**To:** design
**Subject:** kick-off, inline gas trap for analysers

Laboratories running gas chromatographs and small process tools lose columns and sensors to damp, oily or oxygen-bearing carrier gas. We want an inline trap that takes water, hydrocarbons and oxygen out of helium, nitrogen, argon or hydrogen. It is sealed, never opened by the user, and replaced when spent.

**Duty**
- Capacity of at least 35 g water, 15 g hydrocarbons and 0.9 L oxygen.
- Up to 7 L/min at up to 15 bar, 10 to 80 °C.
- No more than 200 ppb of these impurities in all at the outlet.
- Calculated burst pressure at least four times working pressure.
- No dust or grains may reach the instrument.
- A year in store may cost no more than 5% of the oxygen capacity.

**Fit**
- Customers connect 1/8 in (3.175 mm) tube with the twin-ferrule nuts and ferrules they already stock, thread 5/16-20 UN. Two ordinary spanners must do it, quickly enough that little air gets in.
- It hangs upright in two existing wall clips. These grip round bodies of 50.8 to 63.5 mm, and each needs 25 mm of bare, straight surface.
- At most 520 mm long as shipped, closures included, and 1.5 kg filled.
- Flow direction must be readable from the front, with room to log the gas cylinders used.

**Business**
- 4,000 a year.
- Works cost at most €80, filled and tested. Customers throw the trap away, so price decides whether they buy again.

**Maker**
A small turning and welding shop with a glove box for filling. It cannot hot-form tube, and its lathes cannot cut a taper thread inside a hole. Standard parts may be bought.

The designer's answer:

**1. What the brief asks of the inside**

I rate the trap at 17 bar for the 15 bar asked, and fill it for 46 g water, 20 g hydrocarbons and 1.07 L oxygen, because sorbents vary and age. The design loadings are 23.6% water by weight on 13X molecular sieve, 21.3% hydrocarbons on activated carbon, and 4.67 mL oxygen per gram of reduced copper on alumina. That gives 195 g of sieve, 94 g of carbon and 229 g of copper beads, about 740 cm³ in all.

Air leaking in during storage is the other load. At 1 × 10⁻⁶ mbar L/s, a year (3.15 × 10⁷ s) admits 0.03 L of air, or some 7 mL of oxygen. That is under 1% of capacity, so it becomes the leak limit.

**2. Order of the beds**

- Sieve comes first (239 cm³), because water weakens the other two.
- Carbon follows (188 cm³), then copper (270 cm³).
- Warm hydrogen turns the copper's oxygen into water: 1.07 L ÷ 24 L/mol × 2 × 18 g = 1.6 g. A last 44 cm³ of sieve, 30 g, can hold about 7 g.

One vessel in layers beats three cartridges in series, which would add four more connections that can leak.

**3. Diameter**

The clips allow 50.8 to 63.5 mm. At 50.8 mm with a 3 mm wall, the bare minimum fill of about 590 cm³ needs 374 mm of bed. With separators and some 130 mm for the ends, that is 507 mm of the 520 allowed, with almost no room for reserve. I take 60.3 mm outside and 54.3 mm inside, which holds the full fill in 324 mm.

**4. Aluminium, in three pieces**

- **Stainless steel** at the same 3 mm wall turns a 0.53 kg body into 1.56 kg and the trap into 2.2 kg. At 1.5 mm it would pass at about 1.4 kg, but each turned end would start as at least 1.6 kg of bar against 0.55 kg in aluminium. The €80 aim decides for aluminium 6061-T6.
- **One necked tube** is beyond this shop.
- **Two halves bored from solid** would start as about 3 kg of bar for a 0.53 kg body.
- **Screwed ends with rubber rings** let water and oxygen seep through the rubber.
- **Flat welded ends** are cheaper, but grains poured through a central hole leave a gap round the top corner, and gas sweeps such corners poorly.

So a 260 mm tube takes two turned, domed shells, joined by girth welds. The dome is 37 mm in radius outside and 34 mm inside, which keeps a 3 mm wall.

**5. Seams that one pass melts through**

Both sides of each seam are bored to a 2.4 mm wall for 4 mm. A lip 0.8 mm long centres the shell and melts into the root. Hoop stress at 17 bar is 1.7 × 57.9 ÷ (2 × 2.4) = 20.5 MPa, against about 96 MPa yield for welded 6061. In the full wall it is 16 MPa. The port threads end 58 mm from the seam, far enough to keep their temper.

**6. A neck to fill through and seal**

Everything inside must pass the neck. A 1/4 in pipe thread allows an 11.5 mm bore. A 1/8 in thread, with a core near 8.6 mm, would leave about 0.3 mm of brass round an 8 mm filter disc.

The lathes cut only parallel inside threads, so the port is Rp 1/4 and the fitting carries the taper, R 1/4. PTFE tape fills what the wedged threads leave. The fitting enters 8.7 mm, two turns past its 6 mm gauge length, and the 12 mm port leaves 3.3 mm ahead of its tip.

**7. Fitting, filter and closure**

- **Fitting:** brass C360, with a 2.3 mm bore, a 3.27 mm tube socket and a cone at 20° to its axis. Catalogue connectors have no filter seat, so we turn our own.
- **Filter:** a 40 µm sintered disc, 8 × 3 mm, pressed 0.03 mm tight against a step. Behind it, a 6.5 mm chamber spreads the gas.
- **Closure:** a brass plug held by the same nut that later holds the tube. Its ball nose seals metal to metal in the cone. At 2 N m the nut presses with 2 ÷ (0.2 × 0.00794) = 1.26 kN, against 23 N of gas force. The plug's 6 mm collar passes the nut's 6.7 mm thread core, so the user drops it out and reuses the nut.

**8. Keeping the beds tight**

Glass wool, 50 cm³ tamped to about 18, fills each shoulder between the grains and the filter disc, and follows the grains as they settle. Glass felt discs of 55 mm separate the beds; they roll up to pass the neck and open against the 54.3 mm wall.

**9. Label clear of the clips**

A 185 × 76 mm polyester label sits 23 mm toward the inlet. It leaves 32 mm of bare straight body at the inlet end and 78 mm at the outlet end.

**How each piece is made**

- **Barrel:** sawn from seamless tube, with faced and bored ends. All its machining is within 6 mm of an end.
- **Shells:** turned from bar, weld end and hollow first, then shoulder, neck and port. The inner dome runs out in a 118° drilled cone.
- **Fittings:** turned from 9/16 in hexagon bar. Cone and socket are bored in one pass, so they share an axis.
- **Plugs:** cold-headed from brass C260 wire. At 8,000 a year this saves turning time and chips, and asks for a shape without undercuts.
- **Label:** cut with a steel-rule die and rolled on.
- **Bought:** nuts, ferrules, filter discs, tape, wool, felt and sorbents. Nuts, ferrules and tape are ordered oil-free.

**Order of assembly**

1. Degrease the weld ends, fit both shells and weld. Polish flush, proof test at 26 bar, wash and bake dry.
2. Press a filter disc into each fitting and wind on tape, leaving the first thread bare so that no shreds enter the gas.
3. Screw in the outlet fitting; close it with plug and nut.
4. Pump out the body and stand it outlet down in a helium glove box. Tamp in the first pad through a funnel that covers the thread.
5. Pour guard sieve, copper, carbon and sieve, vibrating each tight, with a felt disc between each two.
6. Tamp in the second pad, then fit and close the inlet before the trap leaves the box.
7. Leak test with helium, apply the label, and pack two pairs of loose ferrules.

**Check against the brief**

| Target | Verdict |
|---|---|
| 35 g water, 15 g hydrocarbons, 0.9 L oxygen | Calculated 39 g in the first sieve bed alone, 20 g and 1.07 L; to be tested. Sieve and carbon hold less when hot, so their loadings at 80 °C must still be found, and the beds enlarged if they fall short |
| 7 L/min, 200 ppb | To be tested; at atmospheric pressure the gas has about 6 s of bed volume |
| 15 bar | Met by calculation; rated 17 bar, each body proof tested at 26 |
| 10 to 80 °C | To be tested: the trap is rated 0 to 100 °C, and its materials suit that, but the seals need a warm leak test |
| Burst at four times working pressure | Met by calculation at the seam, the body's thinnest wall: 165 MPa welded strength × 2 × 2.4 ÷ 57.9 = 137 bar, against 4 × 17 = 68; a burst test must confirm seam and neck |
| No dust | 40 µm disc and wool pad at each end; to be tested |
| Storage loss of 5% | Under 1% at the leak limit; to be tested |
| 1/8 in tube, stocked nuts and ferrules | Met for thread and socket, with 0.095 mm of play; the ferrules' grip and seal are to be tested |
| Two spanners, quick connection | Met for spanners, 7/16 and 9/16 in; time to be tested |
| Clips | Met: 60.3 mm, with 32 and 78 mm bare |
| 520 mm | Met: 456 mm over the plug stems |
| 1.5 kg | Met: 1.13 kg |
| Flow direction and log | Not yet met: the label has the space, but its arrows and log are still to be drawn |
| €80 | Not costed; aluminium and bought nuts serve it, headed plugs only once they repay their dies |

**Trade-offs I accept**

- The welds soften the aluminium, and a lip that fails to melt in would leave a crevice. Sample seams must be cut open.
- Inlet gas pushes its filter disc off the step; only the press fit and the wool hold it. The brass round it sees an estimated 220 MPa, still to be tested.
- The pads can follow an estimated 50 cm³ of settling. More would open a bypass if the trap were laid flat.
- Nothing shows when the trap is spent, so the user must keep the log.
- Brass and taped threads suit instrument gas, not the process gas lines of a chip plant.

design.py (build123d, millimetres) builds the pieces and their assembly, and ends with product, the parts list, where each made piece names the folder of its shop programs. Its other words: bodies: what moves as one, the first standing still; joins: how the copies of a body hold; joints: a tree, each at 0 in the pose drawn; after: joints that move first; flexible: thin and springy; stops: copies that meet at the end of a range; order: each copy with the way it comes from, and how far; show: about six seconds of the product at work; stands: false if it is held, hung or bolted down; mounted: what a wall, door or bench holds; comes_out: pulls right out; beside: lies by the product; in_place: wound, tied or threaded where it sits; yearly: how many are made in a year; spec: the ratings, loads, sizes and flows of such a product.

FILE: design.py
from math import acos, cos, degrees, radians, sin, tan

from build123d import *


# Body
BARREL_D = 60.3
SHOULDER_AT, NECK_FACE = 147.5, 200  # from the middle
SHOULDER_R = 37
NECK_D = 19
NECK_BLEND_R = 12
WALL = 3
DRILL_POINT = 118
SHOULDER_ANGLE = degrees(acos(1 - (BARREL_D - NECK_D) / 2 / (SHOULDER_R + NECK_BLEND_R)))
NECK_ROOT = SHOULDER_AT + (SHOULDER_R + NECK_BLEND_R) * sin(radians(SHOULDER_ANGLE))
ROOM_D, DOME_R = BARREL_D - 2 * WALL, SHOULDER_R - WALL
FUNNEL_D = ROOM_D - 2 * DOME_R * (1 - cos(radians(DRILL_POINT / 2)))  # the inner dome runs out in a drilled cone
FUNNEL_AT = SHOULDER_AT + DOME_R * sin(radians(DRILL_POINT / 2))
POINT_SLOPE = tan(radians(DRILL_POINT / 2))
FUNNEL_TIP = FUNNEL_AT + FUNNEL_D / 2 / POINT_SLOPE
EDGE_BREAK = 0.3

SEAM_AT = 130  # the necks keep their temper, far from the heat
LAND_T, LAND_L, LAND_RUN_OUT = 2.4, 4, 2  # both sides are bored to one wall that a single pass melts through
LIP_D, LIP_L, LIP_PLAY = 57.3, 0.8, 0.1  # centres the shell in the tube, and melts into the root
LAND_D = BARREL_D - 2 * LAND_T

PIPE_D, PIPE_PITCH, PIPE_GAUGE_L, PIPE_TAPER = 13.16, 1.337, 6, 1 / 16
PIPE_L, PIPE_THREAD_L, PIPE_ENGAGED = 14.2, 10, 8.7  # crests and flanks wedge, two turns past the gauge length
NECK_BORE_D, PORT_L = 11.5, 12

# Fitting: male connector for 1/8 in tube, twin ferrule, nut thread 5/16-20 UN
HEX_AF, HEX_L = 14.29, 6.2  # 9/16 in across flats
HEX_CHAMFER_ANGLE = 30
STUB_D, STUB_PITCH, STUB_L = 7.94, 1.27, 8.6
CREST_ALLOWANCE, FLANK_ALLOWANCE = 0.05, 0.08  # class 2A, under the basic major and pitch diameters
RELIEF_D, RELIEF_L = 6.2, 2
THREAD_CHAMFER = 0.9
SOCKET_D, SOCKET_L = 3.27, 6.2  # takes tube of 3.175
CONE_D, CONE_ANGLE = 5.2, 20
BORE_D = 2.3
FRIT_D, FRIT_L, FRIT_TIGHT = 8, 3, 0.03  # pressed against a step
FRIT_SEAT_D = FRIT_D - FRIT_TIGHT
PLENUM_D, PLENUM_L = 6.5, 4  # spreads the gas over the frit
FITTING_L = PIPE_L + HEX_L + STUB_L

# Nut: holds the plug in shipping, and then the user's tube
NUT_AF, NUT_L = 11.11, 12.7  # 7/16 in across flats
NUT_BOSS_D, NUT_BOSS_L, NUT_BOSS_CHAMFER = 10.4, 2.2, 0.8
NUT_DRILL_D, NUT_DEPTH, NUT_THREAD_L, NUT_HOLE_D = 6.7, 10.9, 8.95, 3.3  # with thread to spare after the 3/4 turn pull-up

# Ferrules: packed loose with the trap, for the user's tubes
FERRULE_D, FERRULE_BORE_D, FERRULE_NOSE_D = 6, SOCKET_D, 3.7
FERRULE_ANGLE = 16  # more slender than the fitting's cone, so that the nose bites first
FRONT_L, FRONT_MOUTH_D = 4.5, 4.8  # the 90 degree mouth closes the back ferrule's nose
BACK_L, BACK_WAIST_D, BACK_FLANGE_L = 3, 5, 1.5
FERRULE_ROW_Y, FERRULE_STEP = 40, 10

# Shipping plug, from the centre of its ball nose
PLUG_BALL_D, PLUG_NECK_L = 4.4, 2.5
PLUG_COLLAR_D, PLUG_COLLAR_L = 6, 2.5  # passes the core of the nut's thread
PLUG_STEM_D, PLUG_STEM_L, PLUG_END_R = 3.1, 3.5, 0.8
PLUG_SHOULDER = PLUG_NECK_L + PLUG_COLLAR_L

# Thread tape
TAPE_W = 12
TAPE_BAND = 0.5  # the white band that gathers outside the neck
TAPE_FILM = 0.03  # as squeezed in the thread

# Label
LABEL_L, LABEL_W, LABEL_T, LABEL_CORNER_R = 185, 76, 0.15, 3
LABEL_OFFSET = 23  # toward the inlet

# Fill, for 46 g of water, 20 g of hydrocarbons and 1.07 L of oxygen: sieve, carbon, copper, and a guard of sieve last
SIEVE_L, CARBON_L, COPPER_L = 104, 81, 116
SEPARATOR_T = 1

# Places along the axis, from the middle; the gas runs from + to -
PAD_AT = 162  # a wool pad fills each shoulder from here to the frit
SIEVE_AT = PAD_AT - SIEVE_L
CARBON_AT = SIEVE_AT - SEPARATOR_T - CARBON_L
COPPER_AT = CARBON_AT - SEPARATOR_T - COPPER_L
GUARD_L = PAD_AT + COPPER_AT - SEPARATOR_T  # takes the water that the copper makes in hydrogen
CONE_SLOPE = tan(radians(CONE_ANGLE))
FITTING_AT = NECK_FACE - PIPE_ENGAGED
MOUTH_AT = FITTING_AT + FITTING_L
PLUG_AT = MOUTH_AT - CONE_D / 2 / CONE_SLOPE + PLUG_BALL_D / 2 / sin(radians(CONE_ANGLE))
NUT_AT = PLUG_AT + PLUG_SHOULDER - NUT_DEPTH

LABEL_TURN, FITTING_TURN, NUT_TURN = 10, 15, 45

ON_BASE = (Align.CENTER, Align.CENTER, Align.MIN)


def pipe_d(z):
    """The pipe thread's major diameter at z from the fitting's tip."""
    return PIPE_D + (z - PIPE_GAUGE_L) * PIPE_TAPER


def room(start, end):
    """The inside of the body between two places on its axis."""
    with BuildPart() as solid:
        with BuildSketch(Plane.XZ):
            with BuildLine():
                bore = Polyline((0, 0), (ROOM_D / 2, 0), (ROOM_D / 2, SEAM_AT - LAND_L - LAND_RUN_OUT),
                                (LAND_D / 2, SEAM_AT - LAND_L), (LAND_D / 2, SEAM_AT + LAND_L),
                                (ROOM_D / 2, SEAM_AT + LAND_L + LAND_RUN_OUT), (ROOM_D / 2, SHOULDER_AT))
                dome = JernArc(bore @ 1, (0, 1), DOME_R, DRILL_POINT / 2)
                Polyline(dome @ 1, (0, FUNNEL_TIP), (0, 0))
            make_face()
        revolve(axis=Axis.Z)
        Cylinder(NECK_BORE_D / 2, NECK_FACE, align=ON_BASE)
        mirror(about=Plane.XY)
        with Locations((0, 0, start)):
            Cylinder(BARREL_D / 2, end - start, align=ON_BASE, mode=Mode.INTERSECT)
    return solid.part


def hexagon(across_flats, start, length):
    """A spanner hexagon with its corners turned off at both ends."""
    r = across_flats / 2
    rise = r / 4 * tan(radians(HEX_CHAMFER_ANGLE))
    end = start + length
    with BuildPart() as solid:
        with BuildSketch(Plane.XY.offset(start)):
            RegularPolygon(r, 6, major_radius=False)
        extrude(amount=length)
        face_r = r - EDGE_BREAK
        with BuildSketch(Plane.XZ):
            Polygon((0, start), (face_r, start), (face_r + r / 4, start + rise),
                    (face_r + r / 4, end - rise), (face_r, end), (0, end), align=None)
        revolve(axis=Axis.Z, mode=Mode.INTERSECT)
    return solid.part


def make_barrel():
    with BuildPart() as barrel:
        Cylinder(BARREL_D / 2, 2 * SEAM_AT)
        add(room(-SEAM_AT, SEAM_AT), mode=Mode.SUBTRACT)
        with Locations((0, 0, -SEAM_AT), (0, 0, SEAM_AT - LIP_L)):
            Cylinder(LIP_D / 2, LIP_L, align=ON_BASE, mode=Mode.SUBTRACT)
    return barrel.part


def make_shell():
    with BuildPart() as shell:
        with BuildSketch(Plane.XZ):
            with BuildLine():
                skirt = Polyline((0, SEAM_AT), (BARREL_D / 2, SEAM_AT), (BARREL_D / 2, SHOULDER_AT))
                shoulder = JernArc(skirt @ 1, (0, 1), SHOULDER_R, SHOULDER_ANGLE)
                blend = JernArc(shoulder @ 1, shoulder % 1, NECK_BLEND_R, -SHOULDER_ANGLE)
                Polyline(blend @ 1, (NECK_D / 2, NECK_FACE), (0, NECK_FACE), (0, SEAM_AT))
            make_face()
        revolve(axis=Axis.Z)
        chamfer(shell.edges().sort_by(Axis.Z)[-1], EDGE_BREAK)
        with Locations((0, 0, SEAM_AT - LIP_L)):
            Cylinder((LIP_D - LIP_PLAY) / 2, LIP_L, align=ON_BASE)
        add(room(0, NECK_FACE), mode=Mode.SUBTRACT)
        with Locations((0, 0, NECK_FACE)):
            CounterSinkHole(PIPE_D / 2, PIPE_D / 2 + EDGE_BREAK, PORT_L, 90)
    return shell.part


def make_fitting():
    with BuildPart() as fitting:
        Cone(pipe_d(0) / 2, pipe_d(PIPE_THREAD_L) / 2, PIPE_THREAD_L, align=ON_BASE)
        extrude(fitting.faces().sort_by(Axis.Z)[-1], PIPE_L - PIPE_THREAD_L)
        add(hexagon(HEX_AF, PIPE_L, HEX_L))
        with Locations((0, 0, PIPE_L + HEX_L)):
            Cylinder(RELIEF_D / 2, RELIEF_L, align=ON_BASE)
            with Locations((0, 0, RELIEF_L)):
                Cylinder(STUB_D / 2, STUB_L - RELIEF_L, align=ON_BASE)
        rims = fitting.edges().sort_by(Axis.Z)
        chamfer([rims[0], rims[-1]], THREAD_CHAMFER)
        # Gas way: frit seat, plenum, bore, tube socket and ferrule cone
        Cylinder(FRIT_SEAT_D / 2, FRIT_L, align=ON_BASE, mode=Mode.SUBTRACT)
        chamfer(fitting.edges().group_by(Axis.Z)[0].sort_by(SortBy.RADIUS)[0], EDGE_BREAK)
        Cylinder(PLENUM_D / 2, PLENUM_L, align=ON_BASE, mode=Mode.SUBTRACT)
        with Locations((0, 0, PLENUM_L)):
            Cone(PLENUM_D / 2, 0, PLENUM_D / 2 / POINT_SLOPE, align=ON_BASE, mode=Mode.SUBTRACT)
        with Locations((0, 0, FITTING_L)):
            Hole(BORE_D / 2)
            CounterSinkHole(SOCKET_D / 2, CONE_D / 2, SOCKET_L, 2 * CONE_ANGLE)
    return fitting.part


def make_nut():
    with BuildPart() as nut:
        Cylinder(NUT_BOSS_D / 2, NUT_L, align=ON_BASE)
        chamfer(nut.edges().sort_by(Axis.Z)[-1], NUT_BOSS_CHAMFER)
        add(hexagon(NUT_AF, 0, NUT_L - NUT_BOSS_L))
        with Locations(Rotation(180, 0, 0)):
            Hole(NUT_HOLE_D / 2)
            Hole(NUT_DRILL_D / 2, NUT_DEPTH)
            CounterSinkHole(STUB_D / 2, STUB_D / 2 + EDGE_BREAK, NUT_THREAD_L, 90)
    return nut.part


def make_front_ferrule():
    with BuildPart() as ferrule:
        with BuildSketch(Plane.XZ):
            Polygon((0, 0), (FERRULE_NOSE_D / 2, 0), (FERRULE_D / 2, (FERRULE_D - FERRULE_NOSE_D) / 2 / tan(radians(FERRULE_ANGLE))),
                    (FERRULE_D / 2, FRONT_L), (0, FRONT_L), align=None)
        revolve(axis=Axis.Z)
        with Locations((0, 0, FRONT_L)):
            CounterSinkHole(FERRULE_BORE_D / 2, FRONT_MOUTH_D / 2, counter_sink_angle=90)
    return ferrule.part


def make_back_ferrule():
    with BuildPart() as ferrule:
        Cylinder(BACK_WAIST_D / 2, BACK_L, align=ON_BASE)
        chamfer(ferrule.edges().sort_by(Axis.Z)[0], (BACK_WAIST_D - FERRULE_NOSE_D) / 2)
        with Locations((0, 0, BACK_L - BACK_FLANGE_L)):
            Cylinder(FERRULE_D / 2, BACK_FLANGE_L, align=ON_BASE)
        Hole(FERRULE_BORE_D / 2)
    return ferrule.part


def make_plug():
    """The nut presses its nose on a narrow ring of the fitting's cone; unscrewed, the nut lets it drop out of its mouth."""
    with BuildPart() as plug:
        with Locations((0, 0, PLUG_NECK_L)):
            Cylinder(PLUG_COLLAR_D / 2, PLUG_COLLAR_L, align=ON_BASE)
        fillet(plug.edges().filter_by(GeomType.CIRCLE), EDGE_BREAK)
        Cylinder(PLUG_STEM_D / 2, PLUG_SHOULDER + PLUG_STEM_L, align=ON_BASE)
        fillet(plug.edges().sort_by(Axis.Z)[-1], PLUG_END_R)
        Cylinder(PLUG_BALL_D / 2, PLUG_NECK_L, align=ON_BASE)
        Sphere(PLUG_BALL_D / 2)
    return plug.part


def make_frit():
    with BuildPart() as frit:
        Cylinder(FRIT_D / 2, FRIT_L, align=ON_BASE)
    return frit.part


def make_thread_tape():
    """Wound on the fitting's pipe thread; the first turn of the thread stays bare."""
    start_r, mouth_r, end_r = (pipe_d(z) / 2 for z in (PIPE_PITCH, PIPE_ENGAGED, PIPE_THREAD_L))
    end = PIPE_PITCH + TAPE_W
    with BuildPart() as tape:
        with BuildSketch(Plane.XZ):
            Polygon((start_r, PIPE_PITCH), (start_r + TAPE_FILM, PIPE_PITCH), (mouth_r + TAPE_FILM, PIPE_ENGAGED),
                    (end_r + TAPE_BAND, PIPE_ENGAGED), (end_r + TAPE_BAND, end), (end_r, end), (end_r, PIPE_THREAD_L), align=None)
        revolve(axis=Axis.Z)
    return tape.part


def make_wool_pad():
    """Tamped into the shoulder to a third of its loose bulk: it presses on the beds, follows them as they settle, and stops dust."""
    return room(PAD_AT, FITTING_AT)


def make_separator():
    """A felt disc between two beds; rolled up it passes the neck, and opens out against the wall."""
    with BuildPart() as separator:
        Cylinder(ROOM_D / 2, SEPARATOR_T, align=ON_BASE)
    return separator.part


def make_bed(start, length):
    """The room that one layer of loose grains fills; the gas runs between the grains."""
    return room(start, start + length)


def make_label():
    """Lies round the z axis, with its middle toward -x."""
    wrap = degrees(2 * LABEL_W / (BARREL_D + LABEL_T))
    with BuildPart() as label:
        with BuildSketch(Plane.XZ.rotated((0, 0, 180 - wrap / 2))):
            with Locations(((BARREL_D + LABEL_T) / 2, 0)):
                Rectangle(LABEL_T, LABEL_L)
        revolve(axis=Axis.Z, revolution_arc=wrap)
        fillet(label.edges().sort_by(SortBy.LENGTH)[:4], LABEL_CORNER_R)
    return label.part


if __name__ == "__main__":
    inlet = Location((0, 0, BARREL_D / 2), (0, 90, 0))
    outlet = Location((0, 0, BARREL_D / 2), (0, -90, 0))

    def at_both_ends(piece, distance, turn=0):
        """Copy 1 at the inlet, copy 2 at the outlet."""
        return [inlet * Location((0, 0, distance), turn) * piece, outlet * Location((0, 0, distance), -turn) * piece]

    assembly = Compound(children=[
        inlet * make_barrel(),  # Barrel-1
        *at_both_ends(make_shell(), 0),  # Shell
        *at_both_ends(make_fitting(), FITTING_AT, FITTING_TURN),  # Fitting
        *at_both_ends(make_thread_tape(), FITTING_AT),  # Thread tape
        *at_both_ends(make_frit(), FITTING_AT),  # Frit
        *at_both_ends(make_wool_pad(), 0),  # Wool pad
        *at_both_ends(make_nut(), NUT_AT, NUT_TURN),  # Nut
        *at_both_ends(make_plug(), PLUG_AT),  # Plug
        *[Location((n * FERRULE_STEP, FERRULE_ROW_Y, FRONT_L), (180, 0, 0)) * make_front_ferrule() for n in (1, -1)],  # Front ferrule
        *[Location((n * FERRULE_STEP, FERRULE_ROW_Y, BACK_L), (180, 0, 0)) * make_back_ferrule() for n in (2, -2)],  # Back ferrule
        inlet * make_bed(SIEVE_AT, SIEVE_L),  # Moisture bed-1
        inlet * make_bed(CARBON_AT, CARBON_L),  # Hydrocarbon bed-1
        inlet * make_bed(COPPER_AT, COPPER_L),  # Oxygen bed-1
        inlet * make_bed(-PAD_AT, GUARD_L),  # Guard bed-1
        *[inlet * Location((0, 0, at - SEPARATOR_T)) * make_separator() for at in (COPPER_AT, CARBON_AT, SIEVE_AT)],  # Separator
        inlet * Location((0, 0, LABEL_OFFSET), LABEL_TURN) * make_label(),  # Label-1
    ])

ENDS = [(1, "inlet", 1), (2, "outlet", -1)]  # copy, end, outward way along x
CAP_OFF, PLUG_OUT = 16 * 360, 5  # the nut is clear of the plug, and the plug of its seat
FERRULES = [f"{side} ferrule-{n}" for side in ("Front", "Back") for n in (1, 2)]


def thread(male, d, pitch, start, end):
    return {"male": male, "d": d, "pitch": pitch, "from": [0, 0, start], "to": [0, 0, end]}


def close_port(n, way):
    """The fitting goes in with its frit and tape, and is plugged at once; the nut takes 2 N m."""
    return [
        {"group": f"port {n}", "steps": [
            {"put": [f"Fitting-{n}"]},
            {"put": [f"Frit-{n}"], "from": [-way, 0, 0], "travel": 15},
            {"put": [f"Thread tape-{n}"], "in_place": "wound"}]},
        *[{"put": [copy], "from": [way, 0, 0], "travel": 25} for copy in (f"@port {n}", f"Plug-{n}", f"Nut-{n}")]]


product = {
    "name": "Inline oxygen and moisture gas trap",
    "yearly": 4000,
    "pieces": {
        "Barrel": {"folder": "barrel", "material": "aluminium 6061-T6", "finish": "polished aluminium"},
        "Shell": {"folder": "shell", "material": "aluminium 6061-T6", "finish": "polished aluminium",
                  "threads": [thread(False, PIPE_D, PIPE_PITCH, NECK_FACE, NECK_FACE - PORT_L)]},
        "Fitting": {"folder": "fitting", "material": "brass C360", "finish": "brass",
                    "threads": [thread(True, PIPE_D, PIPE_PITCH, 0, PIPE_THREAD_L),
                                thread(True, STUB_D, STUB_PITCH, FITTING_L, FITTING_L - STUB_L + RELIEF_L)]},
        "Plug": {"folder": "plug", "material": "brass C260", "finish": "brass"},
        "Label": {"folder": "label", "material": "polyester film", "finish": "#e2e0e6 plastic", "flexible": True},
        "Nut": {"bought": "nut 5/16-20 UN-2B for 1/8 in tube fitting, oil-free", "material": "brass C360", "finish": "brass", "grams": 6,
                "threads": [thread(False, STUB_D, STUB_PITCH, 0, NUT_THREAD_L)]},
        "Front ferrule": {"bought": "front ferrule for 1/8 in tube fitting, oil-free", "material": "brass C360", "finish": "brass", "grams": 0.4},
        "Back ferrule": {"bought": "back ferrule for 1/8 in tube fitting, oil-free", "material": "brass C360", "finish": "brass", "grams": 0.4},
        "Frit": {"bought": "porous sintered 316L filter disc 8 x 3, 40 micron, rim sized to 0.02", "material": "sintered stainless steel",
                 "finish": "stainless steel", "grams": 0.7},
        "Thread tape": {"bought": "PTFE thread seal tape 12 mm, oil-free", "material": "PTFE", "finish": "white plastic", "grams": 0.2},
        "Wool pad": {"bought": "glass wool filter wad, 50 cm3 loose", "material": "glass wool felt", "finish": "white felt", "grams": 2.5},
        "Separator": {"bought": "glass fibre felt filter disc 55 x 1, binder-free", "material": "glass wool felt",
                      "finish": "white felt", "grams": 0.3},
        "Moisture bed": {"bought": "filter media, 13X molecular sieve beads 1 mm, 239 cm3", "material": "zeolite granules",
                         "finish": "#d8c8a0 paint", "grams": 165},
        "Hydrocarbon bed": {"bought": "filter media, activated carbon granules 1 mm, 188 cm3", "material": "carbon granules",
                            "finish": "#202020 paint", "grams": 94},
        "Oxygen bed": {"bought": "filter media, reduced copper on alumina beads 1 mm, 270 cm3", "material": "catalyst granules",
                       "finish": "#6b3f2a paint", "grams": 229},
        "Guard bed": {"bought": "filter media, 13X molecular sieve beads 1 mm, 44 cm3", "material": "zeolite granules",
                      "finish": "#d8c8a0 paint", "grams": 30},
    },
    "bodies": {"trap": ["Barrel-1", "Shell-1", "Shell-2"],
               **{f"{end} cap": [f"Nut-{n}"] for n, end, _ in ENDS},
               **{f"{end} plug": [f"Plug-{n}"] for n, end, _ in ENDS}},
    "joins": [
        *[[f"Shell-{n}", "Barrel-1", "weld"] for n in (1, 2)],  # machine TIG through land and lip, 4043 filler, argon-backed
        ["Label-1", "Barrel-1", "glue"],
        *[[f"Frit-{n}", f"Fitting-{n}", "press"] for n in (1, 2)],
        *[[f"Thread tape-{n}", f"Fitting-{n}", "tie"] for n in (1, 2)],  # it clings, and is wedged in the thread
    ],
    "joints": [
        *[{"name": f"{end} cap", "type": "screw", "on": "trap", "moves": f"{end} cap", "at": [way * MOUTH_AT, 0, BARREL_D / 2],
           "axis": [way, 0, 0], "pitch": STUB_PITCH, "range": [0, CAP_OFF], "comes_out": True} for _, end, way in ENDS],
        *[{"name": f"{end} plug", "type": "slide", "on": "trap", "moves": f"{end} plug", "at": [way * PLUG_AT, 0, BARREL_D / 2],
           "axis": [way, 0, 0], "range": [0, PLUG_OUT], "after": {f"{end} cap": CAP_OFF}, "comes_out": True} for _, end, way in ENDS],
    ],
    "stops": [*[{"joint": f"{end} cap", "at": 0, "between": [f"Nut-{n}", f"Plug-{n}"]} for n, end, _ in ENDS],
              *[{"joint": f"{end} plug", "at": 0, "between": [f"Plug-{n}", f"Fitting-{n}"]} for n, end, _ in ENDS]],
    "order": [
        # The weld ends are degreased and brushed
        {"put": ["Barrel-1"]},
        *[{"put": [f"Shell-{n}"], "from": [way, 0, 0], "travel": 40} for n, _, way in ENDS],
        # The welded body is polished, proof tested at 26 bar, washed and baked dry
        *close_port(2, -1),
        # It is pumped out and filled upright in a helium glove box, through a funnel that covers the thread; each bed is vibrated tight
        {"put": ["Wool pad-2"], "in_place": "opened"},
        {"put": ["Guard bed-1"], "in_place": "poured"},
        *[step for n, bed in enumerate(("Oxygen", "Hydrocarbon", "Moisture"), 1)
          for step in ({"put": [f"Separator-{n}"], "in_place": "opened"}, {"put": [f"{bed} bed-1"], "in_place": "poured"})],
        {"put": ["Wool pad-1"], "in_place": "opened"},
        *close_port(1, 1),
        # It leaves the box sealed; seams, necks and plugs are helium leak tested to 1e-6 mbar L/s
        {"put": ["Label-1"], "from": [0, 0, 1], "travel": 40},
        {"put": FERRULES, "from": [0, 0, 1], "travel": 70},
    ],
    "show": [
        *[step for _, end, _ in ENDS
          for step in ({"move": {f"{end} cap": CAP_OFF}, "seconds": 1.5}, {"move": {f"{end} plug": PLUG_OUT}, "seconds": 0.6})],
        {"move": {"inlet plug": 0, "outlet plug": 0}, "seconds": 0.6},
        {"move": {"inlet cap": 0, "outlet cap": 0}, "seconds": 1.5},
    ],
    "stands": False, "mounted": ["Barrel-1"], "beside": FERRULES,
    "spec": {
        "size": [456, BARREL_D, BARREL_D], "grams": 1130, "bar": 17, "range_c": [0, 100], "watts": 0,
        "meets": ["helium", "nitrogen", "argon", "hydrogen"],
        "wetted": [f"{piece}-{n}" for piece in ("Shell", "Fitting", "Frit", "Wool pad", "Thread tape", "Front ferrule", "Plug") for n in (1, 2)]
                  + [f"Separator-{n}" for n in (1, 2, 3)] + ["Barrel-1", "Moisture bed-1", "Hydrocarbon bed-1", "Oxygen bed-1", "Guard bed-1"],
        "mates": [[f"Fitting-{n}", "1/8 in compression fitting, 5/16-20", [way * MOUTH_AT, 0, BARREL_D / 2], [way, 0, 0]] for n, _, way in ENDS],
        "loads": [{"in": copy, "bar": 17} for copy in ("Barrel-1", "Shell-1", "Shell-2")],
        "flows": [{"of": "helium", "bar": 17, "bore": BORE_D,
                   "in": [MOUTH_AT - SOCKET_L - 1, 0, BARREL_D / 2], "out": [1 + SOCKET_L - MOUTH_AT, 0, BARREL_D / 2],
                   "open": {"inlet cap": CAP_OFF, "outlet cap": CAP_OFF, "inlet plug": PLUG_OUT, "outlet plug": PLUG_OUT}}],
    },
}
